# Motorised XY gantry for breadboards

**Who it is for**
- Research labs and small instrument shops, who order from our catalogue and install with hex keys.
- They move cameras, sensors and sample holders over equipment on a breadboard. Most now build their own frames, which sag and take weeks.

**What it must do**
- Move an upward-facing tool platform 300 mm by 450 mm, horizontally.
- Speed: 280 mm/s on the short axis, 240 mm/s on the long one.
- Thrust: 75 N lasting and 120 N peak on each axis.
- Payload: 30 kg, with its centre of mass up to 50 mm off the platform's centre.
- Sag of the platform under full payload: 1 mm at most, wherever it stands.
- Position readback in steps of 5 µm or finer. Each axis finds its own home.

**Room**
- Within 550 × 900 mm and 230 mm high over all travel, controller plugs excluded.
- Clear table under the moving parts: 550 mm wide and 90 mm high.
- At most 12 kg, so that one person can lift it.

**What it fits**
- Aluminium breadboard with M6 holes on a 25 mm grid.
- Tools: M6 threads at the centre and at the corners of a 25 mm and a 50 mm square.
- Our 48 V controller for two-phase steppers, with one 15-pin D-sub (male on the gantry) per motor.
- Up to three tool cables, 6 mm thick, must follow the platform.

**Surroundings**
- Clean, dry rooms, 0 to 50 °C.

**Business**
- 100 a year.
- Parts and labour under €2,800, for a list price near €7,000.

# The design

## What 30 kg does to a moving platform

The payload weighs 295 N; with its carriage the load is about 300 N. Set 50 mm off centre, it adds 295 × 0.05 = 15 N m. I size one guide for 500 N and 20 N m together.

At the start of the long travel the load stands 112.5 mm from one support of a 675 mm bridge. With the payload's centre 50 mm nearer still, that side carries 300 × 612.5 / 675 = 272 N, plus half the bridge.

## Two driven sides, one stage design

| Choice | Option | At the brief's limits | Result |
|---|---|---|---|
| Layout | Arm from one side | 295 × 562.5³ / (3 × 69,000 × 42,000) = 6 mm of sag | Fails 1 mm |
| | Bridge, one side driven | 120 N at the far end: 120 × 0.5625 / 2 = 34 N m on each carriage, in daily use | Over 20 N m, even before the payload's 15 N m |
| | Bridge, both sides driven | Each motor pushes its own side | Chosen |
| Drive | Belt, 40 mm a turn | 120 × 40 / 2π = 0.76 N m; 20 µm a count | Fails readback |
| | Ball screw | Does the work | Loses on cost |
| | Lead screw, plastic nut | 3.2 µm a count; runs dry | Chosen |

The cost aim also decides that all three stages share one design, differing only in length and colour. One extruded section serves 2 × 371 + 521 mm a gantry, or 126 m a year. Each of a stage's plates is needed 300 times a year.

The stages stack low: riser 100, stage 36, crossmember 9.5, stage 36, tool plate 23.5, together 205 mm. The motors stand in line with their screws, since the length allows it.

## A screw that must not whirl

A lead of 6.35 mm needs 2,646 rpm on X and 2,268 rpm on Y. A lead of 1.27 mm would need 13,200 rpm. One of 25.4 mm would give 12.7 µm a count from the same encoder (500 cycles, 2,000 counts).

The Y screw has 500 mm between its journals and a root of about 4.3 mm. On simple supports it whirls at 1.571 × 0.001075 × 4,912 / 0.5² = 33 Hz, or 1,990 rpm, which is too low. With one end held square the figure is 3,110 rpm; the thread adds both mass and stiffness, so this has to be tested. So the far journal is clamped in a matched pair of 604 bearings. The pair slides 1 mm each way in its seat. From 20 to 50 °C the channel outgrows the screw by 6 × 10⁻⁶ × 521 × 30 = 0.09 mm.

Thrust goes into a preloaded 625 pair inside the NEMA 17 motor, so the 5 mm motor plate needs no bearing block. At 70% screw efficiency 120 N takes 120 × 6.35 / (2π × 0.7) = 0.17 N m; the motor holds 0.5 N m. At 2,646 rpm its back-voltage is about 0.5 / (√2 × 2.3) × 277 = 43 V of the 48 V supply. Thrust at top speed therefore has to be measured.

## Ball tracks in the channel walls

With the screw in the middle, bought rails would have to flank it: six rails and six blocks a gantry, which would take a good share of the cost aim. Instead a hardened strip lies in each channel wall and in each side of the carriage body, with 4 mm balls between. Ten balls a side carry load; 26 a side circulate.

- 20 N m of pitch puts 20,000 × 18.2 / 2,706 / 0.707 = 190 N on the end ball (2,706 mm² is the sum of the squared ball distances).
- 500 N adds 500 / 20 / 0.707 = 35 N. Preload, 10 to 90 N, adds only in part under load and brings the total to an estimated 270 N.
- Each groove is a Gothic arch, so one row a side takes load up, down and sideways.

A groove should dent from about 1,000 N, an estimate still to be tested. Preload is 0.02 mm across both rows, set by choosing the balls' gauge, so there is no adjusting gib.

The strips go in dry, and beads of the aluminium around them are rolled over their bevels.

## Keeping the bridge square and stiff

Two crossmembers join the X carriages to the Y stage. Dowels in the large one touch the side of the X1 carriage and the side of the Y stage, and so set the right angle without measuring.

The channel section (64 × 6.3 floor, two walls 8 wide and 27 high, strip seats taken out) has about 42,000 mm⁴. As a simple beam it sags 295 × 675³ / (48 × 69,000 × 42,000) = 0.65 mm. The short stretches of bare crossmember add about 0.06 mm.

If the carriages held the bridge's ends fully, they would see at most 300 × 0.675 × 4/27 = 30 N m of roll. That is 30,000 / 46.5 / 10 / 0.707 = 91 N a ball. With the off-centre payload (143 N), the weight (19 N) and 90 N of preload, here added in full, the worst ball carries about 340 N.

## Materials and processes at 100 a year

| Pieces | Material | Process | What it asks of the shape |
|---|---|---|---|
| Riser plates, crossmembers, tool and chain plates | 6061-T6 | Milled, anodised | Two set-ups |
| Motor, end and rear plates, rear housings, carriage bodies and tops | 6061-T6 | Milled, anodised | Bearing, pilot and nut seats placed within 0.06 mm |
| Riser columns | 6063-T6 | T-slot extrusion, sawn, faced | Screw holes in the section |
| Channels | 6063-T6 | Extruded, milled, rolled | Both strip seats cut in one holding |
| Raceways, tracks | 100Cr6 | Grooved, hardened, ground | One section along each strip, but for the ramps at the ends |
| Ball return caps | Acetal | Milled | Turns open to one face |
| Turn guides, 1,200 a year | Acetal | Moulded | Flat on the parting |
| Covers, end caps, brackets | 5052-H32 | Laser-cut; covers and brackets bent | One thickness each |
| Couplings | 7075-T6 | Turned, reamed | Both bores in one chucking |
| Ball retaining wires | Stainless 301 | Bent | Two bends |
| Hall and memory boards | FR4 | Etched, reflowed | Hall board's back left bare |

Motors, encoders, screws with nuts, bearings, balls, connectors and cable chains are bought.

## Cables that follow the tool

Both chains bend at 38 mm. The X chain has 15 links and carries the Y motor's cable; the Y chain has 25 and is left to the user's tool. The tool's cables go on through the X chain, where three of them and the motor's take 4 × 6 = 24 of the 30 mm inside. Between the chains they are tied to a bracket under the large crossmember. Along the crossmember's edge they would have only 3.5 mm beside the X1 motor plate, too little for a 6 mm cable, so the bracket's arm leads them past the Y motor, 18.7 mm above the X1 motor. The X motors stand still, so their cables end at their connectors. Inside a stage, the leads of the motor and the home sensor pass under a side cover.

A Hall switch on each motor plate finds home from a magnet in the carriage.

## Order of assembly and service

1. Roll the strips in, load the balls, and fit nut and top.
2. Run the carriage into its channel, turn the screw through the nut, and close both ends.
3. Fit housing, encoder, connector and cover.
4. Set the X stages on the risers, then crossmembers, Y stage, tool plate and chains.

Three holes in each end plate let a key reach the nut's screws. The side cover comes off with two screws, the end cap with four.

## Check against the brief

- **Travel:** met; 300 and 450 mm, with 3.5 and 2.5 mm left before the stops.
- **Speed:** by calculation the Y screw stays below its whirling speed; this and the motors' torque at speed are to be tested.
- **Thrust:** met at low speed by calculation; motor torque and the nut's heating to be tested at top speed.
- **Payload:** met at rest by calculation, with about 340 N on the worst ball; missed for tall payloads that start at full thrust. Full thrust on a payload whose centre is 100 mm above the platform adds 120 × 0.183 = 22 N m on X, up to 210 N more on a ball. With the off-centre 15 N m that passes the guide's 20 N m, so tall payloads must start gently. To be tested, with the denting load. The brief sets no such limit, so before release the guide must be proven for 15 + 22 = 37 N m, with 340 + 210 = 550 N on the worst ball; if that dents a groove, the carriage needs more balls and each stage grows longer. The model's carriages still have only ten load-carrying balls a side.
- **Sag:** not shown; 0.7 mm at the platform's centre from the bridge's bending alone. An off-centre payload also twists the open channel (torsion constant about 10,000 mm⁴), by up to 7,500 × 225 / (26,000 × 10,000) = 0.0065 rad, or 0.3 mm under the payload's centre. That makes 1.0 mm before the guides' spring and the bow of warm aluminium on its steel strips. All this must be worked out with the ends' restraint, then tested; past 1 mm the bridge needs a deeper or closed section, which the model doesn't have.
- **Readback and home:** met, 3.2 µm.
- **Size:** met, about 489 × 817 × 205 mm with chains and cable loop.
- **Clear table:** met, 610 mm between riser plates and 100 mm under the Y chain's support.
- **Mass:** 10 kg estimated; to be weighed.
- **Breadboard, tool threads, controller:** met; 7 mm foot holes on the 25 mm grid for M6 screws and a hex key, nine M6 threads in the tool plate, one male 15-pin D-sub a motor.
- **Tool cables:** met for room; both chains have room for them, and between the chains the user ties them to the bracket's arm, clear of the X1 motor. The 38 mm bend is 6.3 times their thickness, so buyers must be asked whether their cables are rated for it.
- **0 to 50 °C:** the screws have their float; preload over the range to be tested.
- **Cost:** not costed, so the €2,800 isn't shown; the pieces must be quoted at 100 a year before release. The shared stage, the lead screws and the built-in guides serve it.

Weak spots and limits:

- The bridge is rigid on both carriages, so the X stages must be set parallel; how closely is still to be worked out. If one X motor stalls, the other at its 120 N peak puts 120 × 0.675 / 2 = 40 N m on each carriage, or 385 N a ball before preload. The controller halts when the two encoders part by 1.2 mm. At low speed a motor's full 0.5 N m can push with 346 N, which puts 117 N m on each carriage and 1,110 N on a ball, past the estimated denting load. Tests must show that the halt comes first; if it doesn't, the drivers' current at low speed must be cut.
- An aluminium breadboard grows with the bridge. On a steel table at 50 °C the bridge would outgrow the table by about 0.2 mm, and nothing floats to take it.
- There is no brake. An estimated 44 N a screw moves an axis when power is off; whether that will do is still to be asked of the buyer.
- There are no seals, so dusty shops are excluded.

design.py (build123d, millimetres) builds the pieces and their assembly, and ends with product, the parts list, where each made piece names the folder of its shop programs. Its other words: bodies: what moves as one, the first standing still; joins: how the copies of a body hold; joints: a tree, each at 0 in the pose drawn; loops: pins that close a linkage; couples: gears, screws, belts and cables; cables: drawn only; order: each copy with the way it comes from, and how far; show: about six seconds of the product at work; stands: false if it is held, hung or bolted down; mounted: what a wall, door or bench holds; carries: the load of its use; yearly: how many are made in a year; spec: the ratings, loads, sizes and flows of such a product; drives: what moves each axis; tools: tool points with their payload; unit: two parts of one bought reducer or screw; tolerances: datums, sizes and fits that matter, by piece. Part 1 of 3:

FILE: design.py
"""XY lead screw gantry: two lower stages on four risers carry a third stage as a bridge."""
import math

from build123d import *


# ---- Axes
GRID = 25
X_TRAVEL, Y_TRAVEL = 300, 450
STAGE_SPAN, RISER_SPAN = 675, 250
LEAD = 6.35  # the medium screw

# ---- Screws and their holes, by thread
PITCH = {2: 0.4, 2.5: 0.45, 3: 0.5, 6: 1}
CLEAR = {2: 2.2, 2.5: 2.9, 3: 3.4, 6: 6.6}
HEAD = {2: (3.8, 2, 1.5), 3: (5.5, 3, 2.5), 6: (10, 4, 4)}  # across, high, key; M6 has the low head of DIN 7984
COUNTERBORE = {3: 6, 6: 11}
SUNK_HEAD = 2.24  # ISO 10642: head over thread diameter
M3_SINK = 3.2
UNC8, UNC8_PITCH = 4.17, 25.4 / 32  # 8-32 UNC
UNC4, UNC4_PITCH = 2.85, 25.4 / 40  # 4-40 UNC
LEAD_IN = 0.4
LOCATING_PIN, PIN_SEAT, PIN_FIT, PIN_SLOT = (2.5, 8), 2.48, 2.52, 0.6  # pressed into one piece; the other has a hole and a slot
CLIP, CLIP_R = 5.5, 2  # the clipped corners of all plates

# ---- Riser
RISER_H = 100
RISER_L, RISER_W, PLATE_T = 95, 65, 9.5
FOOT_HOLE = 7
COLUMN_W, COLUMN_R, COLUMN_H = 50, 1.6, RISER_H - 2 * PLATE_T
T_SLOT = [(3.25, 0), (3.25, 2.2), (7.2, 2.2), (7.2, 3.7), (2.9, 8)]  # half width and depth of a 25-series slot
COLUMN_VOID = [(22.8, 3.1), (20.4, 3.1), (15.5, 8), (9.5, 8)]  # an eighth of the hollow core
COLUMN_SINK, COLUMN_THREAD = 4.5, 13


def four(a, b, at=(0, 0)):
    """The corners of a rectangle a by b."""
    return [(at[0] + i * a / 2, at[1] + j * b / 2) for i, j in ((-1, -1), (1, -1), (1, 1), (-1, 1))]


FOOT_HOLES = four(3 * GRID, 2 * GRID)
RISER_TAPS = four(2 * GRID, GRID) + four(3 * GRID, GRID)
COLUMN_HOLES = four(GRID, GRID)

# ---- Stage: x points to the motor from the inner face of the motor plate, z up from the underside
STAGE_W, STAGE_H, AXIS_Z = 64, 36, 22.3
OVER_TRAVEL = 71  # channel length less travel
X_LENGTH, Y_LENGTH = X_TRAVEL + OVER_TRAVEL, Y_TRAVEL + OVER_TRAVEL
WALL_Y, WALL_H, FLOOR_T, FLOOR_Y, HAUNCH_Z = 24, 27, 6.3, 19, 10
BAND_LOW, BAND_HIGH, BAND_DEEP = 7.3, 16, 1
HOME = 36  # the carriage's middle, and the first floor slots, from the motor plate
SLOT_PITCH, SLOT_PLAY, SLOT_W, SLOT_SEAT = 2 * GRID, 4.5, 11.5, 2
AXIS = [(0, AXIS_Z)]
END_SCREWS, END_THREAD = four(56, 20, (0, 14)), 7.5
PLATE_PINS, PLATE_PIN_OUT = [(-21.5, 4), (21.5, 4)], 3  # they set both plates, and so the screw, in line with the raceways


def floor_slots(length):
    return [(-x, y) for x in range(HOME, length, SLOT_PITCH) for y in (-GRID / 2, GRID / 2)]


# Ball guide for 500 N and 20 N m. Both together put 270 N on a contact, one stalled X motor 420 to 570 N; a groove dents from 1000 N
BALL_D, BALL_Y, BALL_Z, BALL_STEP, BALLS_IN_ROW, TURN_ANGLE = 4, 23.25, 17, 4.05, 10, 70
BALL_OFF = WALL_Y - BALL_Y  # a ball's centre from the face of each strip
ARCH_R, CONTACT_ANGLE = 2.15, 45  # Gothic arch
PRELOAD = 0.02  # across both rows, set by picking the balls in gauges of 0.002; the walls spring, so 0.01 to 0.03 along the travel gives 10 to 90 N a contact
RUN_IN = [(4, -0.02), (0.25, 0.05), (0, 0.3)]  # a ramp and a chamfer at both ends of a groove: from the end, and wider than the ball
RACE_W, RACE_T, RACE_END_GAP, TRACK_T, TRACK_END_GAP = 7, 4, 0.5, 3, 0.05
RELIEF_W, RACE_WEB, RACE_EDGE = 1.5, 1.5, 0.3  # the relief holds grease, and in a raceway the retaining wire
# A strip is laid into its seat from the front, dry. Two beads are then rolled over its bevels, and press it on the seat's back all along.
RACE_SEAT, RACE_BEVEL, BEAD_H = 7.02, 0.8, 0.4
BEAD_W = RACE_BEVEL ** 2 / BEAD_H
RETURN_Y, RETURN_D = 15.75, 4.4
TURN_Y, TURN_R, TURN_PLAY = (BALL_Y + RETURN_Y) / 2, (BALL_Y - RETURN_Y) / 2, 0.2
GUIDE_R, GUIDE_L = 1.5, 6.4  # the inside of a turn
WIRE_D, WIRE_BEND, WIRE_PLAY, WIRE_X, WIRE_HOLE, WIRE_GRIP = 0.8, 1.6, 0.15, 7, 0.75, 2.5  # it keeps the balls in a loose carriage; in the channel the relief traps it
WIRE_Y = BALL_Y + BALL_D / 2 + WIRE_PLAY + WIRE_D / 2

# End plate
END_T, END_H = 11.5, 35
WAIST_LOW, WAIST_HIGH, WAIST_DEEP, WAIST_R = 7, 17, 1.2, 3.2
FACE_LOW, FACE_HIGH, FACE_DEEP = 8.3, 28.3, 0.3
UPRIGHT_HOLES, UPRIGHT_SINK = [(-GRID / 2, 16), (GRID / 2, 16)], 6.5
END_SINK, KEY_HOLE = 7.5, 3.4
FAR_BEARING, FLOAT = (4, 12, 4), 1  # 604: bore, outside, width; the pair slides in its seat, with this much room each way
FAR_BEARINGS = (FLOAT, FLOAT + FAR_BEARING[2])
FAR_SEAT, FAR_SEAT_DEEP, FAR_BORE = 12.01, 2 * (FLOAT + FAR_BEARING[2]), 10
KEEPER_R, KEEPER_L, KEEPER_THREAD = 8, 5, 6  # three heads lap the seat
KEEPER_SCREWS = [(KEEPER_R * math.cos(math.radians(a)), AXIS_Z + KEEPER_R * math.sin(math.radians(a))) for a in (90, 235, 305)]
END_POCKET, END_POCKET_DEEP, END_POCKET_AT = 6, 2, (18.5, 17)
DUST_COVER_TAPS, TOP_THREAD = [(-END_T / 2, -22.7), (-END_T / 2, 22.7)], 4.5

# Motor: NEMA 17, with four M3 on 31, a pilot of 22 and a shaft of 5
MOTOR_W, PILOT_D, PILOT_H, SHAFT_D, SHAFT_FLAT = 42, 22, 2, 5, 0.5
MOTOR_HOLES = four(31, 31)
FRONT_BELL, STACK, REAR_BELL, BELL_CLIP, STACK_CLIP = 8.5, 30, 9.5, 4, 5
MOTOR_L = FRONT_BELL + STACK + REAR_BELL
FRONT_SHAFT, REAR_SHAFT, ROTOR_D, AIR_GAP = 16, 14.5, 26, 0.1
THRUST_BEARING, REAR_BEARING_X = (5, 16, 5), 42  # 625, a preloaded pair
COIL_IN, COIL_OUT, COIL_HEAD, POLE_W, POLES = 28, 35, 3, 4, 8
REAR_HOLES, MOTOR_THREAD = four(23, 23), 5.5
OUTLET_Y, OUTLET_Z = -23, 8.5  # the motor's lead

# Motor plate
MOTOR_PLATE_T, MOTOR_PLATE_H = 5, AXIS_Z + MOTOR_W / 2
PILOT_SEAT, PILOT_SEAT_DEEP = 22.02, 2.3
MOTOR_SCREWS = [(y, AXIS_Z + z) for y, z in MOTOR_HOLES]
CLAMP_TAPS = [(MOTOR_PLATE_T / 2, -7.3), (MOTOR_PLATE_T / 2, 7.3)]
CLAMP_NOTCH, CLAMP_NOTCH_DEEP = 5, 3
LEAD_HOLE, LEAD_HOLE_AT, GROMMET = 10, (-22.3, 16), (2, 11, 2.5)

# Lead screw, nut and coupling
SCREW_D = 6.35  # drawn plain; the thread is right-handed, with a root of about 4.3
NUT_CIRCLE, NUT_FLANGE, NUT_LOBE = 19.05, 3.5, 3.2
NUT_HOLES = [(NUT_CIRCLE / 2 * math.cos(math.radians(a)), NUT_CIRCLE / 2 * math.sin(math.radians(a))) for a in (30, 150, 270)]
NUT_SCREWS = [(y, AXIS_Z + z) for y, z in NUT_HOLES]
NUT_D, NUT_HUB, NUT_L, FINGER_D, SPRING_L, SLEEVE_L = 12.7, 8, 25, 9, 9, 5
NUT_SEAT, NUT_SEAT_L = 12.8, 7  # it centres the hub
COUPLING_D, COUPLING_L, COUPLING_X, SET_SCREW_L = 13, 20, -11.5, 4
JOURNAL_D, JOURNAL_L, JOURNAL_PLAY = FAR_BEARING[0], 11, 0.01  # both ends are ground below the thread's root
BUTT_X = MOTOR_PLATE_T - FRONT_SHAFT  # the step in the coupling and the end of the screw both stop on the motor's shaft
SET_SCREWS = {-5: JOURNAL_D, 5: SHAFT_D}  # from the coupling's middle, and the shaft there
WASHER, WASHER_AT, JOURNAL_SHORT = (2.7, 6, 0.5), FAR_SEAT_DEEP - FLOAT, 0.3  # the far journal ends within its bearings, so that the washer clamps them

# Carriage: x from the middle of its top
TOP_L, TOP_T = 65, 7
TOP_Z = STAGE_H - TOP_T
TOP_TAPS, TOP_INCH_TAPS = four(GRID, 2 * GRID), four(50.8, 50.8)
NUT_SCALLOP, SCREW_SCALLOP = 20, 8
KEEPER_RELIEF, KEEPER_RELIEF_DEEP = 6, 4.3  # it clears the upper bearing screw, so that the top stops flat on the end plate
BODY_L, BODY_X, BODY_W, BODY_Z, BODY_BORE = 42, -1, 2 * (BALL_Y - BALL_OFF), 9.5, 14
BODY_FOOT_Y, BODY_FLANK_Z = 18.5, 11.5
TONGUE_W, TONGUE_H, TONGUE_PLAY, KEYWAY_DEEP, KEYWAY_FROM, KEYWAY_R = 24, 3, 0.03, 3.5, -28, 3.2
TOP_SCREWS, TOP_SCREW_THREAD, NUT_THREAD = four(16, 33), 5.5, 6.5
CAP_T, CAP_Y, CAP_GAP, CAP_R, LIP_R, LIP_L, GREASE_PORT = 8.5, 23.5, 0.3, 1.1, 1.75, 6, 1.5
CAP_WEB, BOSS_Y, BOSS_H = 2, 12, 9
CAP_SCREWS, CAP_THREAD = [(-18, 24.6), (18, 24.6)], 5
CAP_PINS, CAP_PIN_HOLE = [(-9, 12.5), (9, 12.5)], 2.6
TURNS = [(-TURN_Y, BALL_Z), (TURN_Y, BALL_Z)]
MAGNET_D, MAGNET_H, MAGNET_SEAT, MAGNET_DEEP, MAGNET_AT = 4, 10, 4.1, 3, (-12, 23.6)  # bonded with its south pole toward the Hall switch; home trips about 1 past zero
MAGNET_PASS = 4.5
NUT_X = BODY_X - BODY_L / 2 - CAP_WEB

# Housing behind the motor: y and z from the screw's axis
HOUSING_W, HOUSING_CLIP, COVER_T, COVER_PLAY = 61, 4, 2, 0.2
REAR_PLATE_T, HOUSING_L, END_CAP_T = 4.5, 39, 2
REAR_PLATE_X = MOTOR_PLATE_T + MOTOR_L
HOUSING_X = REAR_PLATE_X + REAR_PLATE_T
END_CAP_X = HOUSING_X + HOUSING_L
CORNERS, CORNER_THREAD = four(50, 30), 7
HOUSING_SCREWS, HOUSING_PINS = CORNERS[1::2], CORNERS[::2]
PIN_HOLE, PIN_HOLE_DEEP, REAR_BORE = 2.7, 4.5, 8
LAP_Y, COVER_EDGE, COVER_NECK, COVER_END_GAP = -5.5, -9, -19.5, 0.25
COVER_SCREWS = [(9.5, -18), (31, -18)]  # x from the housing's front
ROOM, ROOM_SIDE, ROOM_R = (42, 31.5), (27, 22), 4.2
ENCODER_D, ENCODER_L, ENCODER_EAR, DISC_D, HUB_D, HUB_SCREW_X = 26, 12, 2, 21, 11, 7.5
ENCODER_HOLES = [(-16.25, 0), (16.25, 0)]

# Connector: male D-sub DA-15 to IEC 60807-3
POSTS = [(-16.65, 0), (16.65, 0)]
DSUB_FLANGE, DSUB_SHELL, DSUB_CUTOUT, DSUB_NOSE, DSUB_BACK = (39.2, 12.5), (26.2, 9.3, 2.9), (27, 10.1, 3.3), 6, 6.2
DSUB_STEP, DSUB_ROWS, POST_AF, POST_H, POST_THREAD = 2.77, 2.84, 5, 4, 6
PLUG_L, PLUG_H, PLUG_EAR, PLUG_THREAD = 36, 15, 10, 3  # on the Y stage's cable
CABLE_D, CABLE_DROP, LOOP_R, TIE_AT = 6, 2, 20, 14  # the cable is tied to the middle prong of a chain end

# Boards, in their own x and y
BOARD_T = 1.6
MEMORY_BOARD, MEMORY_WING = (40, 29), (27, 20.5)
MEMORY_X = END_CAP_X - DSUB_BACK
MOTOR_SOCKET, SENSOR_SOCKET, ENCODER_SOCKET = (23, 3), (14, -10.7), (0, -10.7)
XH_H, PH_H, PICO_H = 9.8, 8, 5.7  # the sockets with their plugs
HALL_BOARD, HALL_AT = (15, 18), (-16, 19.3)  # the carriage top passes over it to stop on the motor plate
HALL_HOLES = [(4.3, 5.8), (-4.3, -5.8)]
HALL_SCREWS = [(HALL_AT[0] - x, HALL_AT[1] + y) for x, y in HALL_HOLES]

# ---- Bridge: x from the middle of the Y stage, y as in the gantry
BRIDGE_X, Y_HOME = 275, 112.5
CROSS_Z = RISER_H + STAGE_H
BRIDGE_Z = CROSS_Z + PLATE_T
CROSS_W, LEDGE_X, LEDGE_R, CROSS_SINK = 65, -38.5, 9, 6
LARGE_FROM, LARGE_LEDGE, LARGE_TO = -100, 73.5, 186
SMALL_FROM, SMALL_LEDGE, SMALL_TO = 32, -75, -187  # y from the middle of X2
CROSS_SCREWS = TOP_TAPS
LARGE_TAPS = four(GRID, SLOT_PITCH, (0, Y_HOME + GRID))
SMALL_TAPS = four(GRID, SLOT_PITCH, (0, Y_HOME + Y_TRAVEL - GRID - STAGE_SPAN))
DOWEL_D, DOWEL_L, DOWEL_SEAT, DOWEL_OUT = 4, 10, 3.98, 2.5
DOWEL_OFF = -(STAGE_W + DOWEL_D) / 2
LARGE_DOWELS, SMALL_DOWELS = [(DOWEL_OFF, 96), (DOWEL_OFF, 180)], [(DOWEL_OFF, -96), (DOWEL_OFF, -180)]
CARRIAGE_DOWELS = [(-29, DOWEL_OFF), (29, DOWEL_OFF)]

# ---- Cable chains: a link runs along x from its bores to its pins, and z points into the bend
LINK_PITCH, LINK_H, LINK_W, LINK_IN = 20, 19.3, 38.2, 30
CHEEK_T, CHEEK_PLAY, CHEEK_NOSE, CHEEK_L, BAR_T, PIN_D = 1.9, 0.1, 7.4, 11.7, 2, 6
LINK_BEND, LINK_CAMBER = 32, 1
X_LINKS, Y_LINKS, CLOSING_PIN = 15, 25, 10
CHAIN_OFF, PIVOT_H = 81.5, 10  # a chain's middle from its stage's; its pivots from the face that it is screwed to
BORE_END_L = 23
PIN_END_L = 33
END_FLOOR, END_HOLE_SPAN, WIDE_HOLE_SPAN, PRONG_END = 2.5, 22, 42, 22.5
CHAIN_TAPS = [CHAIN_OFF + END_HOLE_SPAN / 2 - s for s in (0, END_HOLE_SPAN, WIDE_HOLE_SPAN)]
ARM_REACH = 101  # tool plate and fixed chain plates, from their stage's middle

# Fixed chain plates
ARM_W, ARM_T, ARM_AT = 25, 12.7, 177.2
ARM_TAPS = [(-GRID / 2, 0), (GRID / 2, 0)]
ARM_SCREWS = [(x, ARM_AT) for x, _ in ARM_TAPS]

# Tool plate
TOOL_T, TOOL_WING, TOOL_SINK, TOOL_THREAD, TOOL_ROW = 23.5, 5.7, 20, 12, 27.5
TOOL_SCREWS = four(2 * GRID, GRID)
TOOL_TAPS = [(0, 0)] + four(GRID, GRID) + four(2 * GRID, 2 * GRID)
TOOL_CHAIN_TAPS = [(x, s * TOOL_ROW) for s in (-1, 1) for x in CHAIN_TAPS] + four(10, 39, (CHAIN_OFF - 5, 0))
TOOL_Z = BRIDGE_Z + STAGE_H

# Stepped brackets of sheet
SHEET_T, BEND_R = 3, 3
STEP_X = 33
BRACKET_W, BRACKET_Y, BRACKET_RISE, BRACKET_REACH = 58, -71, 28, 72
BRACKET_SCREWS, BRACKET_ROW, BRACKET_THREAD = [(-8, 0), (8, 0)], 51.5, 6.5
BRACKET_TAPS = [(BRACKET_ROW, -y - BRACKET_Y) for y in CHAIN_TAPS]
SUPPORT_W, SUPPORT_Y, SUPPORT_CLIP = 46, Y_HOME + 5 * SLOT_PITCH, 3
SUPPORT_DROP, SUPPORT_REACH, CLINCH_HOLE = 42.3, 104, 8.7  # the shelf under the Y chain

# Tie bracket for the tool's cables, in the large crossmember's own x, y and z. Its arm passes over the X1 motor
TIE_FOOT_X, TIE_WEB_X, TIE_ARM_Y, TIE_FOOT_Y, TIE_ARM_Z = 14, 36, -16, (48, 70), (26, 40)
TIE_SCREWS, TIE_NOTCH = [(23, 53), (23, 65)], 4
TIE_NOTCHES = [(y, z) for y in (-10, 40) for z in TIE_ARM_Z]

UP = (Align.CENTER, Align.CENTER, Align.MIN)
DOWN = (Align.CENTER, Align.CENTER, Align.MAX)


# ---- Features. A depth runs along the plane's normal, or against it if negative.
def rounds(plane, points, d, depth, mode=Mode.ADD):
    with BuildSketch(plane) as circles:
        with Locations(*points):
            Circle(d / 2)
    extrude(circles.sketch, amount=depth, mode=mode)


def drill(plane, points, d, depth):
    rounds(plane, points, d, depth, Mode.SUBTRACT)


def tap_blind(plane, points, m, depth):
    """A thread, with its core hole two pitches deeper."""
    drill(plane, points, m, depth)
    drill(plane, points, m - PITCH[m], depth + math.copysign(2 * PITCH[m], depth))


def counterbore(plane, points, m, sink, depth):
    drill(plane, points, CLEAR[m], depth)
    drill(plane, points, COUNTERBORE[m], math.copysign(sink, depth))


def countersink(plane, points, d, depth):
    """A cone of 90 degrees, d across at the face."""
    sizes = (d / 2, d / 2 - abs(depth))
    with Locations(*[plane.location * Pos(*p) for p in points]):
        Cone(*(sizes if depth > 0 else sizes[::-1]), abs(depth), align=UP if depth > 0 else DOWN, mode=Mode.SUBTRACT)


def lead_in(plane, points, d, way):
    countersink(plane, points, d + 2 * LEAD_IN, way * LEAD_IN)


def ream_blind(plane, points, d, depth):
    """A pin's hole with its lead-in, drilled half a millimetre deeper."""
    drill(plane, points, d, depth)
    drill(plane, points, round(d - 0.2, 1), depth + math.copysign(0.5, depth))
    lead_in(plane, points, d, math.copysign(1, depth))


def shaft(d, x0, x1, mode=Mode.ADD):
    rounds(Plane.YZ.offset(x0), [(0, 0)], d, x1 - x0, mode)


def bore(d, x0, x1):
    shaft(d, x0, x1, Mode.SUBTRACT)


def outline(corners):
    """A face within corners (u, v), or (u, v, radius) where they are rounded."""
    points = [c[:2] for c in corners]
    if sum(a[0] * b[1] - a[1] * b[0] for a, b in zip(points, points[1:] + points[:1])) < 0:
        points.reverse()
    with BuildSketch(mode=Mode.PRIVATE) as face:
        Polygon(*points, align=None)
        for radius in {c[2] for c in corners if len(c) > 2}:
            fillet([face.vertices().sort_by_distance((*c[:2], 0))[0] for c in corners if c[2:] == (radius,)], radius)
    return face.sketch


def both_sides(half):
    """Corners of the right half, and their mirror images on the left."""
    return half + [(-c[0], *c[1:]) for c in reversed(half)]


def clipped_end(x, width, way, clip=CLIP):
    """The corners of a plate's end at x, which faces the given way along x."""
    return [(x - way * dx, way * y, CLIP_R) for dx, y in ((clip, -width / 2), (0, clip - width / 2), (0, width / 2 - clip), (clip, width / 2))]


# ---- Riser
def riser_outline():
    return clipped_end(RISER_L / 2, RISER_W, 1) + clipped_end(-RISER_L / 2, RISER_W, -1)


def make_riser_plate():
    """Foot and head of a riser; z = 0 is the face away from the column."""
    with BuildPart() as p:
        extrude(outline(riser_outline()), amount=PLATE_T)
        drill(Plane.XY, FOOT_HOLES, FOOT_HOLE, PLATE_T)
        drill(Plane.XY, RISER_TAPS, 6, PLATE_T)
        counterbore(Plane.XY, COLUMN_HOLES, 6, COLUMN_SINK, PLATE_T)
    return p.part


def column_section():
    slot = outline(both_sides([(w, COLUMN_W / 2 - deep) for w, deep in T_SLOT]))
    quarter = COLUMN_VOID + [(b, a) for a, b in reversed(COLUMN_VOID)]
    void = outline(both_sides([(a, -b) for a, b in reversed(quarter)] + quarter))
    with BuildSketch(mode=Mode.PRIVATE) as s:
        RectangleRounded(COLUMN_W, COLUMN_W, COLUMN_R)
        with PolarLocations(0, 4), GridLocations(GRID, 0, 2, 1):
            add(slot, mode=Mode.SUBTRACT)
        add(void, mode=Mode.SUBTRACT)
        with Locations(*COLUMN_HOLES):
            Circle((6 - PITCH[6]) / 2, mode=Mode.SUBTRACT)
    return s.sketch


def make_riser_column():
    with BuildPart() as p:
        extrude(column_section(), amount=COLUMN_H)
        drill(Plane.XY, COLUMN_HOLES, 6, COLUMN_THREAD)
        drill(Plane.XY.offset(COLUMN_H), COLUMN_HOLES, 6, -COLUMN_THREAD)
    return p.part


# ---- Stage
def channel_outline():
    side = STAGE_W / 2
    return both_sides([(side, 0), (side, BAND_LOW), (side - BAND_DEEP, BAND_LOW), (side - BAND_DEEP, BAND_HIGH), (side, BAND_HIGH),
                       (side, WALL_H), (WALL_Y, WALL_H), (WALL_Y, HAUNCH_Z, 1.5), (FLOOR_Y, FLOOR_T, 2)])


def strip_seat(face, back, rolled):
    """The seat of a strip on each side, given on the +y side from y = face to y = back. Its lips are rolled in, or still stand as beads."""
    way, half = math.copysign(1, back - face), RACE_SEAT / 2
    mouth = [(face, RACE_W / 2 - RACE_BEVEL), (face + way * (RACE_BEVEL + half - RACE_W / 2), half)] if rolled else [(face - way * BEAD_H, half)]
    return about_ball_row(mouth + [(back, half)])


def about_ball_row(upper):
    """Corners above the ball row and their images below it, as a face on each side of the stage."""
    return [outline([(side * y, BALL_Z + z) for y, z in upper + [(y, -z) for y, z in reversed(upper)]]) for side in (-1, 1)]


def with_beads(corners, face, way):
    """A section with the beads on its faces at y = face, behind which its metal lies the given way."""
    with BuildSketch(mode=Mode.PRIVATE) as s:
        add(outline(corners))
        add(about_ball_row([(face + way * BEAD_H, RACE_SEAT / 2 + BEAD_W), (face, RACE_SEAT / 2 + BEAD_W), (face - way * BEAD_H, RACE_SEAT / 2)]))
    return s.sketch


def with_seats(corners, face, back, rolled):
    with BuildSketch(mode=Mode.PRIVATE) as s:
        add(outline(corners) if rolled else with_beads(corners, face, math.copysign(1, back - face)))
        add(strip_seat(face, back, rolled), mode=Mode.SUBTRACT)
    return s.sketch


def make_channel(length=X_LENGTH, rolled=True):
    with BuildPart() as p:
        extrude(Plane.YZ * with_seats(channel_outline(), WALL_Y, WALL_Y + RACE_T, rolled), amount=-length)
        for z, width in ((0, CLEAR[6]), (SLOT_SEAT, SLOT_W)):
            with BuildSketch(Plane.XY.offset(z)):
                with Locations(*floor_slots(length)):
                    SlotCenterToCenter(SLOT_PLAY, width)
            extrude(amount=FLOOR_T - z, mode=Mode.SUBTRACT)
        for end, way in ((Plane.YZ, -1), (Plane.YZ.offset(-length), 1)):
            tap_blind(end, END_SCREWS, 3, way * END_THREAD)
            ream_blind(end, PLATE_PINS, PIN_SEAT, way * (LOCATING_PIN[1] - PLATE_PIN_OUT))
    return p.part


def make_bridge_channel():
    return make_channel(Y_LENGTH)


def ball_line(thick):
    """The height, over a strip's back, of the ball that just fits its groove."""
    return thick + BALL_OFF + PRELOAD / 4


def arch_centre(thick):
    """The centre of the flank on the -y side."""
    off, a = ARCH_R - BALL_D / 2, math.radians(CONTACT_ANGLE)
    return off * math.sin(a), ball_line(thick) + off * math.cos(a)


def make_raceway(length=X_LENGTH - 2 * RACE_END_GAP, thick=RACE_T):
    """A hardened strip that lies on its back, with the groove upward."""
    side, (y, z) = RACE_W / 2, arch_centre(thick)
    section = both_sides([(side - RACE_EDGE, 0), (side, RACE_EDGE), (side, thick - RACE_BEVEL), (side - RACE_BEVEL, thick)])
    run_in = [(length / 2 - RUN_IN[0][0], 0), *[(length / 2 - back, BALL_D / 2 + wider) for back, wider in RUN_IN], (length / 2, 0)]
    with BuildPart() as p:
        extrude(Plane.YZ * outline(section), amount=length / 2, both=True)
        with BuildSketch(Plane.YZ):
            for way, mode in ((1, Mode.ADD), (-1, Mode.INTERSECT)):
                with Locations((way * y, z)):
                    Circle(ARCH_R, mode=mode)
            with Locations((0, RACE_WEB)):
                Rectangle(RELIEF_W, thick, align=(Align.CENTER, Align.MIN))
        extrude(amount=length / 2, both=True, mode=Mode.SUBTRACT)
        for way in (1, -1):
            revolve(Plane.XZ * outline([(way * x, ball_line(thick) + r) for x, r in run_in]), Axis((0, 0, ball_line(thick)), (1, 0, 0)), mode=Mode.SUBTRACT)
    return p.part


def make_bridge_raceway():
    return make_raceway(Y_LENGTH - 2 * RACE_END_GAP)


def make_carriage_track():
    return make_raceway(BODY_L - 2 * TRACK_END_GAP, TRACK_T)


def pin_hole_and_slot(depth):
    """In a plate's face on the channel."""
    ream_blind(Plane.YZ, PLATE_PINS[:1], PIN_FIT, depth)
    with BuildSketch(Plane.YZ) as slot:
        with Locations(PLATE_PINS[1]):
            SlotCenterToCenter(PIN_SLOT, PIN_FIT)
    extrude(slot.sketch, amount=depth, mode=Mode.SUBTRACT)


def stage_plate_outline(height):
    side = STAGE_W / 2
    return both_sides([(side, 0), (side, WAIST_LOW), (side - WAIST_DEEP, WAIST_LOW + WAIST_DEEP, WAIST_R),
                       (side - WAIST_DEEP, WAIST_HIGH - WAIST_DEEP, WAIST_R), (side, WAIST_HIGH), (side, height)])


def make_end_plate():
    """x = 0 is the face on the channel."""
    outer = Plane.YZ.offset(-END_T)
    with BuildPart() as p:
        extrude(outer * outline(stage_plate_outline(END_H)), amount=END_T)
        with BuildSketch(outer):
            with Locations((0, (FACE_LOW + FACE_HIGH) / 2)):
                Rectangle(STAGE_W, FACE_HIGH - FACE_LOW)
        extrude(amount=FACE_DEEP, mode=Mode.SUBTRACT)
        counterbore(outer, END_SCREWS, 3, END_SINK, END_T)
        counterbore(Plane.YZ, UPRIGHT_HOLES, 6, UPRIGHT_SINK, -END_T)
        drill(outer, NUT_SCREWS, KEY_HOLE, END_T)
        drill(outer, AXIS, FAR_BORE, END_T)
        drill(Plane.YZ, AXIS, FAR_SEAT, -FAR_SEAT_DEEP)
        lead_in(Plane.YZ, AXIS, FAR_SEAT, -1)
        tap_blind(Plane.YZ, KEEPER_SCREWS, 2.5, -KEEPER_THREAD)
        drill(Plane.YZ, [END_POCKET_AT], END_POCKET, -END_POCKET_DEEP)
        pin_hole_and_slot(-PIN_HOLE_DEEP)
        tap_blind(Plane.XY.offset(END_H), DUST_COVER_TAPS, 3, -TOP_THREAD)
    return p.part


def make_motor_plate():
    outer, top = Plane.YZ.offset(MOTOR_PLATE_T), Plane.XY.offset(MOTOR_PLATE_H)
    with BuildPart() as p:
        extrude(Plane.YZ * outline(stage_plate_outline(MOTOR_PLATE_H)), amount=MOTOR_PLATE_T)
        drill(Plane.YZ, AXIS, BODY_BORE, MOTOR_PLATE_T)
        drill(outer, AXIS, PILOT_SEAT, -PILOT_SEAT_DEEP)
        lead_in(outer, AXIS, PILOT_SEAT, -1)
        counterbore(Plane.YZ, MOTOR_SCREWS, 3, M3_SINK, MOTOR_PLATE_T)
        counterbore(outer, END_SCREWS, 3, M3_SINK, -MOTOR_PLATE_T)
        pin_hole_and_slot(MOTOR_PLATE_T)
        drill(Plane.YZ, HALL_SCREWS, 2, MOTOR_PLATE_T)
        drill(Plane.YZ, [LEAD_HOLE_AT], LEAD_HOLE, MOTOR_PLATE_T)
        tap_blind(top, CLAMP_TAPS, 3, -TOP_THREAD)
        drill(top, [(0, 0)], CLAMP_NOTCH, -CLAMP_NOTCH_DEEP)
    return p.part


def body_outline():
    return both_sides([(BODY_FOOT_Y, BODY_Z), (BODY_W / 2, BODY_FLANK_Z), (BODY_W / 2, TOP_Z + TONGUE_H)])


def make_carriage_body(rolled=True):
    ends, returns = [(Plane.YZ.offset(-way * BODY_L / 2), way) for way in (1, -1)], both_sides([(RETURN_Y, BALL_Z)])
    with BuildPart() as p:
        extrude(ends[0][0] * with_seats(body_outline(), BODY_W / 2, BODY_W / 2 - TRACK_T, rolled), amount=BODY_L)
        with Locations((0, 0, TOP_Z)), GridLocations(0, BODY_W, 1, 2):
            Box(BODY_L, BODY_W - TONGUE_W + TONGUE_PLAY, TONGUE_H, align=UP, mode=Mode.SUBTRACT)
        chamfer(p.edges().filter_by(Axis.X).group_by(Axis.Z)[-1], LEAD_IN)
        drill(ends[0][0], AXIS, NUT_SEAT, BODY_L)
        drill(ends[1][0], AXIS, BODY_BORE, NUT_SEAT_L - BODY_L)
        drill(ends[0][0], returns, RETURN_D, BODY_L)
        for (face, way), mouth in zip(ends, (NUT_SEAT, BODY_BORE)):
            tap_blind(face, CAP_SCREWS, 3, way * CAP_THREAD)
            ream_blind(face, CAP_PINS, PIN_SEAT, way * (LOCATING_PIN[1] - CAP_WEB))
            lead_in(face, AXIS, mouth, way)
            countersink(face, returns, RETURN_D + 2 * TURN_PLAY, way * TURN_PLAY)
        tap_blind(ends[0][0], NUT_SCREWS, 3, NUT_THREAD)
        drill(ends[1][0], [MAGNET_AT], MAGNET_SEAT, -MAGNET_DEEP)
        tap_blind(Plane.XY.offset(TOP_Z), TOP_SCREWS, 3, -TOP_SCREW_THREAD)
    return p.part


def cap_outline():
    """The body's outline, with a round lip on each side that scrapes the raceway and scoops the balls out of it."""
    ridge = TONGUE_W / 2 - 2 * CAP_GAP
    with BuildSketch(mode=Mode.PRIVATE) as s:
        add(outline(both_sides([(BODY_FOOT_Y, BODY_Z), (CAP_Y, BODY_FLANK_Z), (CAP_Y, TOP_Z - CAP_GAP), (ridge, TOP_Z - CAP_GAP, CAP_R), (ridge, TOP_Z + TONGUE_H)])))
        with Locations(*both_sides([(BALL_Y, BALL_Z)])):
            Circle(LIP_R)
        fillet([v for v in s.vertices() if math.isclose(abs(v.X), CAP_Y) and abs(v.Y - BALL_Z) < LIP_R], CAP_R)
    return s.sketch


def make_return_cap():
    """A web with a boss over each turn; x = 0 is the face on the carriage body."""
    with BuildPart() as turn:
        Cylinder(TURN_R + BALL_D / 2 + TURN_PLAY, BALL_D + 2 * TURN_PLAY, rotation=(0, 0, 180))
        fillet(turn.edges().filter_by(GeomType.CIRCLE), BALL_D / 2)
        with BuildSketch(Plane.XZ.rotated((0, 0, 180))):
            SlotCenterToCenter(GUIDE_L, 2 * GUIDE_R, rotation=90)
            split(bisect_by=Plane.YZ)
        revolve(axis=Axis.Z)  # the seat of the turn guide
    with BuildPart() as p:
        extrude(Plane.YZ * cap_outline(), amount=CAP_T)
        with BuildSketch(Plane.YZ.offset(CAP_WEB)):
            with Locations((0, BALL_Z)):
                Rectangle(STAGE_W, STAGE_H)
            with Locations(*TURNS):
                Rectangle(2 * (TURN_Y - BOSS_Y), BOSS_H, mode=Mode.SUBTRACT)
        extrude(amount=CAP_T, mode=Mode.SUBTRACT)
        with Locations(*[(0, y, z) for y, z in TURNS]):
            add(turn.part, mode=Mode.SUBTRACT)
        for way in (1, -1):
            side = Plane.XZ.offset(way * CAP_Y)
            extrude(side * outline(four(CAP_T - LIP_L, BOSS_H, ((CAP_T + LIP_L) / 2, BALL_Z))), amount=way * BALL_D, mode=Mode.SUBTRACT)
            drill(side, [(WIRE_X, BALL_Z)], WIRE_HOLE, -way * WIRE_GRIP)
        drill(Plane.YZ, TURNS, GREASE_PORT, CAP_T)
        drill(Plane.YZ, AXIS, BODY_BORE, CAP_T)
        drill(Plane.YZ, NUT_SCREWS + CAP_SCREWS, CLEAR[3], CAP_T)
        drill(Plane.YZ, CAP_PINS, CAP_PIN_HOLE, CAP_T)
        drill(Plane.YZ, [MAGNET_AT], MAGNET_PASS, CAP_T)
    return p.part


def make_turn_guide():
    """A half-round along y. Its ends lie in the cap, and its flat on the carriage body."""
    with BuildPart() as p:
        with BuildSketch(Plane.XZ):
            Circle(GUIDE_R)
            split(bisect_by=Plane.XZ, keep=Keep.BOTTOM)
        extrude(amount=GUIDE_L / 2, both=True)
    return p.part


def wire_corners():
    return both_sides([(BODY_L / 2 + WIRE_X, CAP_Y - WIRE_GRIP), (BODY_L / 2 + WIRE_X, WIRE_Y)])


def make_retaining_wire():
    """A staple outside the loaded row, with a leg in each cap."""
    with BuildPart() as p:
        with BuildLine():
            FilletPolyline(*wire_corners(), radius=WIRE_BEND)
        with BuildSketch(Plane((*wire_corners()[0], 0), z_dir=(0, 1, 0))):
            Circle(WIRE_D / 2)
        sweep()
    return p.part


def ball_circuit(side):
    """Three balls in the far turn, three in the home turn, the returning row and the loaded row."""
    row = [(i - (BALLS_IN_ROW - 1) / 2) * BALL_STEP for i in range(BALLS_IN_ROW)]
    turn = [(BODY_L / 2 + TURN_R * math.cos(a), TURN_Y + TURN_R * math.sin(a)) for a in map(math.radians, (0, -TURN_ANGLE, TURN_ANGLE))]
    places = [(way * x, y) for way in (-1, 1) for x, y in turn] + [(x, y) for y in (RETURN_Y, BALL_Y) for x in row]
    return [(x, side * y, BALL_Z) for x, y in places]


def ball_centres():
    return [centre for pair in zip(ball_circuit(-1), ball_circuit(1)) for centre in pair]


def keyway_outline():
    return [(KEYWAY_FROM, -TONGUE_W / 2, KEYWAY_R), (TOP_L / 2 + TOP_T, -TONGUE_W / 2), (TOP_L / 2 + TOP_T, TONGUE_W / 2), (KEYWAY_FROM, TONGUE_W / 2, KEYWAY_R)]


def make_carriage_top():
    top, front = Plane.XY.offset(STAGE_H), Plane.YZ.offset(-TOP_L / 2)
    with BuildPart() as p:
        with Locations((0, 0, TOP_Z)):
            Box(TOP_L, STAGE_W, TOP_T, align=UP)
        extrude(Plane.XY.offset(TOP_Z) * outline(keyway_outline()), amount=KEYWAY_DEEP, mode=Mode.SUBTRACT)
        drill(front, AXIS, NUT_SCALLOP, TOP_L / 2 + NUT_X)
        drill(front, NUT_SCREWS[:2], SCREW_SCALLOP, TOP_L / 2 + NUT_X)
        drill(Plane.XY.offset(TOP_Z), [(-TOP_L / 2, 0)], KEEPER_RELIEF, KEEPER_RELIEF_DEEP)
        drill(top, TOP_TAPS, 6, -TOP_T)
        drill(top, TOP_INCH_TAPS, UNC8, -TOP_T)
        counterbore(top, [(BODY_X + x, y) for x, y in TOP_SCREWS], 3, M3_SINK, -TOP_T)
    return p.part


def make_coupling():
    """Its axis is z, with the motor at +z. Each shaft has two set screws: one from +y onto its flat, one from +x."""
    with BuildPart() as p:
        Cylinder(COUPLING_D / 2, COUPLING_L)
        Hole(JOURNAL_D / 2)
        drill(Plane.XY.offset(BUTT_X - COUPLING_X), [(0, 0)], SHAFT_D, COUPLING_L)
        chamfer([e for e in p.edges().filter_by(GeomType.CIRCLE) if abs(e.arc_center.Z) > COUPLING_L / 4], LEAD_IN)
        drill(Plane.XZ, [(0, z) for z in SET_SCREWS], 3, -COUPLING_D / 2)
        drill(Plane.YZ, [(0, z) for z in SET_SCREWS], 3, COUPLING_D / 2)
    return p.part


def shell_corners(inset=0):
    """The right side of the housing's outline, or of the one that lies inset within it."""
    y, z, clip = HOUSING_W / 2 - inset, MOTOR_W / 2 - inset, HOUSING_CLIP - inset * (2 - math.sqrt(2))
    return [(*c, 2 * COVER_T - inset) for c in ((y - clip, -z), (y, clip - z), (y, z - clip), (y - clip, z))]


def housing_outline(gap):
    """Full on the right, let in on the left, and open there through the given corners. The side cover seats on top, and has its play below."""
    def half(lift):
        step = COVER_T + COVER_PLAY - lift
        left = [(-y, z + lift, r) for y, z, r in reversed(shell_corners(COVER_T + COVER_PLAY))]
        return [(LAP_Y, MOTOR_W / 2), (LAP_Y - step, MOTOR_W / 2 - step, ROOM_R), *left[:2], (left[1][0], ROOM_SIDE[1] / 2), *gap]

    return shell_corners() + half(COVER_PLAY) + [(c[0], -c[1], *c[2:]) for c in reversed(half(-COVER_PLAY))]


def rear_plate_outline():
    return housing_outline([(-MOTOR_W / 2, ROOM_SIDE[1] / 2, ROOM_R)])


def rear_housing_outline():
    (y, z), (far, low) = (ROOM[0] / 2, ROOM[1] / 2), (ROOM_SIDE[0], ROOM_SIDE[1] / 2)
    return housing_outline([(-y, low), (-y, z, ROOM_R), (y, z, ROOM_R), (y, low), (far, low, ROOM_R)])


def make_rear_plate():
    with BuildPart() as p:
        extrude(Plane.YZ * outline(rear_plate_outline()), amount=REAR_PLATE_T)
        drill(Plane.YZ, [(0, 0)], REAR_BORE, REAR_PLATE_T)
        counterbore(Plane.YZ.offset(REAR_PLATE_T), REAR_HOLES, 3, M3_SINK, -REAR_PLATE_T)
        drill(Plane.YZ, ENCODER_HOLES, 3, REAR_PLATE_T)
        drill(Plane.YZ, HOUSING_SCREWS, CLEAR[2.5], REAR_PLATE_T)
        countersink(Plane.YZ, HOUSING_SCREWS, SUNK_HEAD * 2.5, COVER_T)
        drill(Plane.YZ, HOUSING_PINS, PIN_SEAT, REAR_PLATE_T)
        lead_in(Plane.YZ.offset(REAR_PLATE_T), HOUSING_PINS, PIN_SEAT, -1)
    return p.part


def make_rear_housing():
    with BuildPart() as p:
        extrude(Plane.YZ * outline(rear_housing_outline()), amount=HOUSING_L)
        tap_blind(Plane.YZ, HOUSING_SCREWS, 2.5, CORNER_THREAD)
        drill(Plane.YZ, HOUSING_PINS, PIN_HOLE, PIN_HOLE_DEEP)
        tap_blind(Plane.YZ.offset(HOUSING_L), CORNERS, 2.5, -CORNER_THREAD)
        drill(Plane.XY, COVER_SCREWS, 2.5, MOTOR_W / 2)
    return p.part


def d_outline(width, height, radius):
    """The D of a D-sub: its flanks lean by 10 degrees."""
    top = width / 2 - radius + radius * math.tan(math.radians(50))
    return both_sides([(top - height * math.tan(math.radians(10)), -height / 2, radius), (top, height / 2, radius)])


def make_end_cap():
    with BuildPart() as p:
        extrude(Plane.YZ * outline(both_sides(shell_corners())), amount=END_CAP_T)
        extrude(Plane.YZ * outline(d_outline(*DSUB_CUTOUT)), amount=END_CAP_T, mode=Mode.SUBTRACT)
        drill(Plane.YZ, POSTS, CLEAR[3], END_CAP_T)
        drill(Plane.YZ, CORNERS, CLEAR[2.5], END_CAP_T)
        countersink(Plane.YZ.offset(END_CAP_T), CORNERS, SUNK_HEAD * 2.5, -END_CAP_T)
    return p.part


def make_side_cover():
    """A channel of sheet over the leads; x = 0 is the housing's front."""
    start = Plane.YZ.offset(MOTOR_PLATE_T + COVER_END_GAP - HOUSING_X)
    length = END_CAP_X - MOTOR_PLATE_T - 2 * COVER_END_GAP
    top = Plane.XY.offset(MOTOR_W / 2)
    with BuildPart() as p:
        for inset, mode in ((0, Mode.ADD), (COVER_T, Mode.SUBTRACT)):
            z = MOTOR_W / 2 - inset
            extrude(start * outline([(COVER_EDGE, -z), *[(-y, *c) for y, *c in shell_corners(inset)], (COVER_EDGE, z)]), amount=length, mode=mode)
        with Locations((-REAR_PLATE_T + COVER_END_GAP, COVER_NECK, 0)):
            Box(length, HOUSING_W, MOTOR_W, align=(Align.MAX, Align.MIN, Align.CENTER), mode=Mode.SUBTRACT)
        drill(top, COVER_SCREWS, CLEAR[2.5], -COVER_T)
        countersink(top, COVER_SCREWS, SUNK_HEAD * 2.5, -COVER_T)
    return p.part


def memory_outline():
    (x, y), (far, low) = (MEMORY_BOARD[0] / 2, MEMORY_BOARD[1] / 2), (MEMORY_WING[0], MEMORY_WING[1] / 2)
    return [(*c, r) for c, r in (((-x, -y), 3), ((x, -y), 3), ((x, -low), 1), ((far, -low), 1), ((far, low), 1), ((x, low), 1), ((x, y), 3), ((-x, y), 3))]


def make_memory_board():
    with BuildPart() as p:
        extrude(outline(memory_outline()), amount=BOARD_T)
    return p.part


def hall_outline():
    return [(*c, 1) for c in four(*HALL_BOARD)]


def make_hall_board():
    with BuildPart() as p:
        extrude(outline(hall_outline()), amount=BOARD_T)
        drill(Plane.XY, HALL_HOLES, CLEAR[2], BOARD_T)
    return p.part


# ---- Bridge
def crossmember_outline(start, ledge, end, clipped):
    """From start to end along y, with the ledge for the dowels from ledge on."""
    way, side, run = math.copysign(1, end), CROSS_W / 2, (-LEDGE_X - CROSS_W / 2) / 2
    near = [(x, y, r) for y, x, r in reversed(clipped_end(start, CROSS_W, -way))] if clipped else [(-side, start), (side, start)]
    return near + [(side, end - way * CLIP, CLIP_R), (side - CLIP, end, CLIP_R), (LEDGE_X + CLIP, end, CLIP_R), (LEDGE_X, end - way * CLIP, CLIP_R),
                   (LEDGE_X, ledge + way * run, LEDGE_R), (-side, ledge - way * run, LEDGE_R)]


def crossmember(corners, screws, taps, dowels):
    top = Plane.XY.offset(PLATE_T)
    extrude(outline(corners), amount=PLATE_T)
    counterbore(top, screws, 6, CROSS_SINK, -PLATE_T)
    drill(top, taps, 6, -PLATE_T)
    drill(top, dowels, DOWEL_SEAT, -PLATE_T)
    lead_in(top, dowels, DOWEL_SEAT, -1)
    lead_in(Plane.XY, dowels, DOWEL_SEAT, 1)


def make_large_crossmember():
    with BuildPart() as p:
        crossmember(crossmember_outline(LARGE_FROM, LARGE_LEDGE, LARGE_TO, True), CROSS_SCREWS + ARM_SCREWS, LARGE_TAPS, LARGE_DOWELS + CARRIAGE_DOWELS)
        drill(Plane.XY, [(x, BRACKET_Y) for x, _ in BRACKET_SCREWS] + TIE_SCREWS, 3, PLATE_T)
    return p.part


def make_small_crossmember():
    with BuildPart() as p:
        crossmember(crossmember_outline(SMALL_FROM, SMALL_LEDGE, SMALL_TO, False), CROSS_SCREWS, SMALL_TAPS, SMALL_DOWELS)
    return p.part


def tool_outline():
    return [(-STAGE_W / 2, TOP_L / 2), (-STAGE_W / 2, -TOP_L / 2)] + clipped_end(ARM_REACH, TOP_L, 1)


def make_tool_plate():
    top = Plane.XY.offset(TOOL_T)
    with BuildPart() as p:
        extrude(outline(tool_outline()), amount=TOOL_T)
        with Locations((STAGE_W / 2, 0, 0)):
            Box(ARM_REACH, TOP_L, TOOL_T - TOOL_WING, align=(Align.MIN, Align.CENTER, Align.MIN), mode=Mode.SUBTRACT)
        counterbore(top, TOOL_SCREWS, 6, TOOL_SINK, -TOOL_T)
        tap_blind(top, TOOL_TAPS, 6, -TOOL_THREAD)
        drill(top, TOOL_CHAIN_TAPS, 3, -TOOL_WING)
    return p.part


def chain_plate_outline():
    return clipped_end(ARM_REACH, ARM_W, 1) + clipped_end(-STAGE_W / 2, ARM_W, -1)


def make_fixed_chain_plate():
    with BuildPart() as p:
        extrude(outline(chain_plate_outline()), amount=-ARM_T)
        drill(Plane.XY, ARM_TAPS, 6, -ARM_T)
        tap_blind(Plane.XY, [(x, 0) for x in CHAIN_TAPS], 3, -BRACKET_THREAD)
    return p.part


def stepped_sheet(rise, reach, width, clip):
    """A Z of sheet: its foot lies on z = 0, and its shelf is higher by rise."""
    web, outer = STEP_X + SHEET_T, BEND_R + SHEET_T
    section = [(-CROSS_W / 2, 0), (web, 0, outer), (web, rise, BEND_R), (reach, rise), (reach, rise + SHEET_T),
               (STEP_X, rise + SHEET_T, outer), (STEP_X, SHEET_T, BEND_R), (-CROSS_W / 2, SHEET_T)]
    extrude(Plane.XZ.offset(-width / 2) * outline(section), amount=width)
    extrude(outline(clipped_end(reach, width, 1, clip) + clipped_end(-CROSS_W / 2, width, -1, clip)), amount=rise + SHEET_T, mode=Mode.INTERSECT)


def make_x_chain_bracket():
    with BuildPart() as p:
        stepped_sheet(BRACKET_RISE, BRACKET_REACH, BRACKET_W, CLIP)
        drill(Plane.XY, BRACKET_SCREWS, CLEAR[3], SHEET_T)
        drill(Plane.XY.offset(BRACKET_RISE), BRACKET_TAPS, 3, SHEET_T)
    return p.part


def make_y_chain_support():
    with BuildPart() as p:
        stepped_sheet(SUPPORT_DROP, SUPPORT_REACH, SUPPORT_W, SUPPORT_CLIP)
        drill(Plane.XY, ARM_TAPS, CLINCH_HOLE, SHEET_T)
    return p.part


def make_tie_bracket():
    """Its foot lies under the large crossmember, and its arm has notches for two cable ties."""
    (near, far), (low, high), outer = TIE_FOOT_Y, TIE_ARM_Z, TIE_WEB_X + SHEET_T
    section = [(TIE_FOOT_X, -SHEET_T), (outer, -SHEET_T, BEND_R + SHEET_T), (outer, high), (TIE_WEB_X, high), (TIE_WEB_X, 0, BEND_R), (TIE_FOOT_X, 0)]
    side = [(far, -SHEET_T), (far, high, CLIP_R), (TIE_ARM_Y, high, CLIP_R), (TIE_ARM_Y, low, CLIP_R), (near, low, CLIP_R), (near, -SHEET_T)]
    with BuildPart() as p:
        extrude(Plane.XZ.offset(-far) * outline(section), amount=far - TIE_ARM_Y)
        extrude(Plane.YZ * outline(side), amount=outer, mode=Mode.INTERSECT)
        fillet(p.edges().filter_by(Axis.Z).group_by(Axis.X)[0], CLIP_R)
        drill(Plane.XY, TIE_SCREWS, CLEAR[3], -SHEET_T)
        drill(Plane.YZ, TIE_NOTCHES, TIE_NOTCH, outer)
    return p.part


# ---- Bought: the motor, along x from its mounting face
def motor_block(x0, x1, clip):
    half = MOTOR_W / 2
    extrude(Plane.YZ.offset(x0) * outline(both_sides([(half - clip, -half), (half, clip - half), (half, half - clip), (half - clip, half)])), amount=x1 - x0)


def coil_slots():
    with BuildSketch(Plane.YZ.offset(FRONT_BELL), mode=Mode.PRIVATE) as s:
        Circle(COIL_OUT / 2)
        Circle(COIL_IN / 2, mode=Mode.SUBTRACT)
        with PolarLocations(COIL_IN / 2, POLES):
            Rectangle(COIL_IN / 2, POLE_W, mode=Mode.SUBTRACT)
    return s.sketch

def make_motor_front_bell():
    with BuildPart() as p:
        motor_block(0, FRONT_BELL, BELL_CLIP)
        shaft(PILOT_D, -PILOT_H, 0)
        bore(12, -PILOT_H, 0)
        bore(THRUST_BEARING[1], 0, FRONT_BELL)
        bore(COIL_OUT + 1, THRUST_BEARING[2], FRONT_BELL)
        drill(Plane.YZ, MOTOR_HOLES, 3, MOTOR_THREAD)
    return p.part


def make_motor_stator():
    with BuildPart() as p:
        motor_block(FRONT_BELL, FRONT_BELL + STACK, STACK_CLIP)
        bore(ROTOR_D + 2 * AIR_GAP, 0, MOTOR_L)
        extrude(coil_slots(), amount=STACK, mode=Mode.SUBTRACT)
    return p.part


def make_motor_winding():
    with BuildPart() as p:
        for x in (FRONT_BELL - COIL_HEAD, FRONT_BELL + STACK):
            shaft(COIL_OUT, x, x + COIL_HEAD)
        bore(COIL_IN, 0, MOTOR_L)
        extrude(coil_slots(), amount=STACK)
    return p.part


def make_motor_rear_bell():
    with BuildPart() as p:
        motor_block(MOTOR_L - REAR_BELL, MOTOR_L, BELL_CLIP)
        with Locations((MOTOR_L - REAR_BELL / 2, OUTLET_Y, OUTLET_Z)):
            Box(REAR_BELL - 2, -2 * OUTLET_Y - MOTOR_W, 8)
        bore(COIL_OUT + 1, 0, REAR_BEARING_X)
        bore(THRUST_BEARING[1], 0, REAR_BEARING_X + THRUST_BEARING[2])
        bore(12, 0, MOTOR_L)
        drill(Plane.YZ.offset(MOTOR_L), REAR_HOLES, 3, -MOTOR_THREAD)
    return p.part


def shaft_flat(d, x0, x1):
    with Locations(((x0 + x1) / 2, 0, d / 2 - SHAFT_FLAT)):
        Box(x1 - x0, d, d, align=UP, mode=Mode.SUBTRACT)


def make_motor_rotor():
    """Two toothed cups with a magnet between them, on a shaft with two ends."""
    with BuildPart() as p:
        shaft(SHAFT_D, -FRONT_SHAFT, MOTOR_L + REAR_SHAFT)
        shaft_flat(SHAFT_D, -FRONT_SHAFT, COUPLING_L / 2 - FRONT_SHAFT)
        shaft(SHAFT_D + 2, THRUST_BEARING[2], REAR_BEARING_X)
        shaft(ROTOR_D - 3, FRONT_BELL, FRONT_BELL + STACK)
        for x in (FRONT_BELL, FRONT_BELL + STACK / 2 + 1):
            shaft(ROTOR_D, x, x + STACK / 2 - 1)
    return p.part


def make_ring(inside, outside, width):
    with BuildPart() as p:
        Cylinder(outside / 2, width, align=UP)
        Cylinder(inside / 2, width, align=UP, mode=Mode.SUBTRACT)
    return p.part


def make_bearing_rings(inside, outside, width):
    split = inside + 0.32 * (outside - inside)
    return make_ring(inside, split, width), make_ring(split + 0.1, outside, width)


# ---- Bought: screw and nut, encoder, connectors
def make_lead_screw(length):
    shoulder, tip = BUTT_X - JOURNAL_L, JOURNAL_SHORT - WASHER_AT - length
    with BuildPart() as p:
        shaft(JOURNAL_D - JOURNAL_PLAY, tip, BUTT_X)
        chamfer(p.edges().filter_by(GeomType.CIRCLE), JOURNAL_SHORT)
        shaft(SCREW_D, -FLOAT - length, shoulder)
        shaft_flat(JOURNAL_D, shoulder + 2, BUTT_X)
        tap_blind(Plane.YZ.offset(tip), [(0, 0)], 2.5, KEEPER_THREAD)
    return p.part


def make_lead_nut():
    """x = 0 is the back of its flange. The sleeve rides up the ramp and closes the three fingers."""
    ramp = NUT_HUB + SPRING_L + SLEEVE_L
    reach = 1 + 4 * NUT_LOBE / NUT_CIRCLE
    with BuildPart() as p:
        revolve(outline([(0, 0), (NUT_L, 0), (NUT_L, FINGER_D / 2 + 1), (ramp, FINGER_D / 2), (NUT_HUB, FINGER_D / 2), (NUT_HUB, NUT_D / 2), (0, NUT_D / 2)]), Axis.X)
        extrude(Plane.YZ * outline([(y * reach, z * reach, NUT_LOBE) for y, z in NUT_HOLES]), amount=-NUT_FLANGE)
        with BuildSketch(Plane.YZ.offset(NUT_HUB + 2)):
            with PolarLocations(FINGER_D / 2, 3, 90):
                Rectangle(FINGER_D / 2, 0.8)
        extrude(amount=NUT_L, mode=Mode.SUBTRACT)
        bore(SCREW_D + 0.05, -NUT_FLANGE, NUT_L)
        drill(Plane.YZ, NUT_HOLES, CLEAR[3], -NUT_FLANGE)
    return p.part


def make_encoder():
    with BuildPart() as p:
        shaft(ENCODER_D, 0, ENCODER_L)
        with BuildSketch(Plane.YZ):
            SlotCenterToCenter(2 * ENCODER_HOLES[1][0], 7)
        extrude(amount=ENCODER_EAR)
        bore(DISC_D + 2, 3, ENCODER_L - 1.5)
        bore(HUB_D + 1, 0, 3)
        drill(Plane.XZ, [(HUB_SCREW_X, 0)], KEY_HOLE, ENCODER_D / 2)
        drill(Plane.YZ, ENCODER_HOLES, CLEAR[3], ENCODER_EAR)
    return p.part


def make_encoder_disc():
    with BuildPart() as p:
        shaft(HUB_D, 1, ENCODER_L - 2)
        shaft(DISC_D, 4.4, 5)
        bore(SHAFT_D + 0.01, 0, ENCODER_L)
        drill(Plane.XZ, [(HUB_SCREW_X, 0)], 3, HUB_D / 2)
    return p.part


def dsub_pins():
    """Pins 1 to 15, as y and z."""
    return [((i - 3.5) * DSUB_STEP, DSUB_ROWS / 2) for i in range(8)] + [((i - 3) * DSUB_STEP, -DSUB_ROWS / 2) for i in range(7)]


def make_dsub():
    """x = 0 is the face of its flange."""
    width, height, radius = DSUB_SHELL
    with BuildPart() as p:
        with BuildSketch(Plane.YZ):
            RectangleRounded(*DSUB_FLANGE, 1)
        extrude(amount=-1)
        extrude(Plane.YZ.offset(-DSUB_BACK) * outline(d_outline(*DSUB_SHELL)), amount=DSUB_BACK + DSUB_NOSE)
        extrude(Plane.YZ * outline(d_outline(width - 1, height - 1, radius - 0.5)), amount=DSUB_NOSE, mode=Mode.SUBTRACT)
        rounds(Plane.YZ, dsub_pins(), 1, DSUB_NOSE - 0.7)
        rounds(Plane.YZ, POSTS, 5.5, -DSUB_BACK)
        drill(Plane.YZ, POSTS, 3, 1 - DSUB_BACK)
    return p.part


def make_locking_post():
    with BuildPart() as p:
        with BuildSketch():
            RegularPolygon(POST_AF / 2, 6, major_radius=False)
        extrude(amount=POST_H)
        Cylinder(1.5, POST_THREAD, align=DOWN)
        drill(Plane.XY.offset(POST_H), [(0, 0)], UNC4, 0.5 - POST_H)
    return p.part


def make_cable_plug():
    """x = 0 is the face on the locking posts."""
    (width, height, radius), side, neck = DSUB_SHELL, DSUB_FLANGE[0] / 2, POSTS[1][0] - 3.2
    hood = [(0, side), (PLUG_EAR, side), (PLUG_EAR, neck), (2 * PLUG_EAR, neck, 5), (3 * PLUG_EAR, PLUG_H / 2, 2)]
    with BuildPart() as p:
        extrude(outline(hood + [(c[0], -c[1], *c[2:]) for c in reversed(hood)]), amount=PLUG_H / 2, both=True)
        shaft(1.5 * CABLE_D, 0, PLUG_L)
        extrude(Plane.YZ * outline(d_outline(width - 1.2, height - 1.2, radius - 0.6)), amount=0.2 - DSUB_NOSE)
        drill(Plane.YZ, dsub_pins(), 1, -DSUB_NOSE)
        drill(Plane.YZ, POSTS, CLEAR[3], PLUG_EAR)
    return p.part


def make_plug_screw():
    with BuildPart() as p:
        screw_body(UNC4, PLUG_EAR + PLUG_THREAD, [(UNC4 / 2, 0), (2.75, 0), (2.75, 11.5), (2.25, 12)])
    return p.part
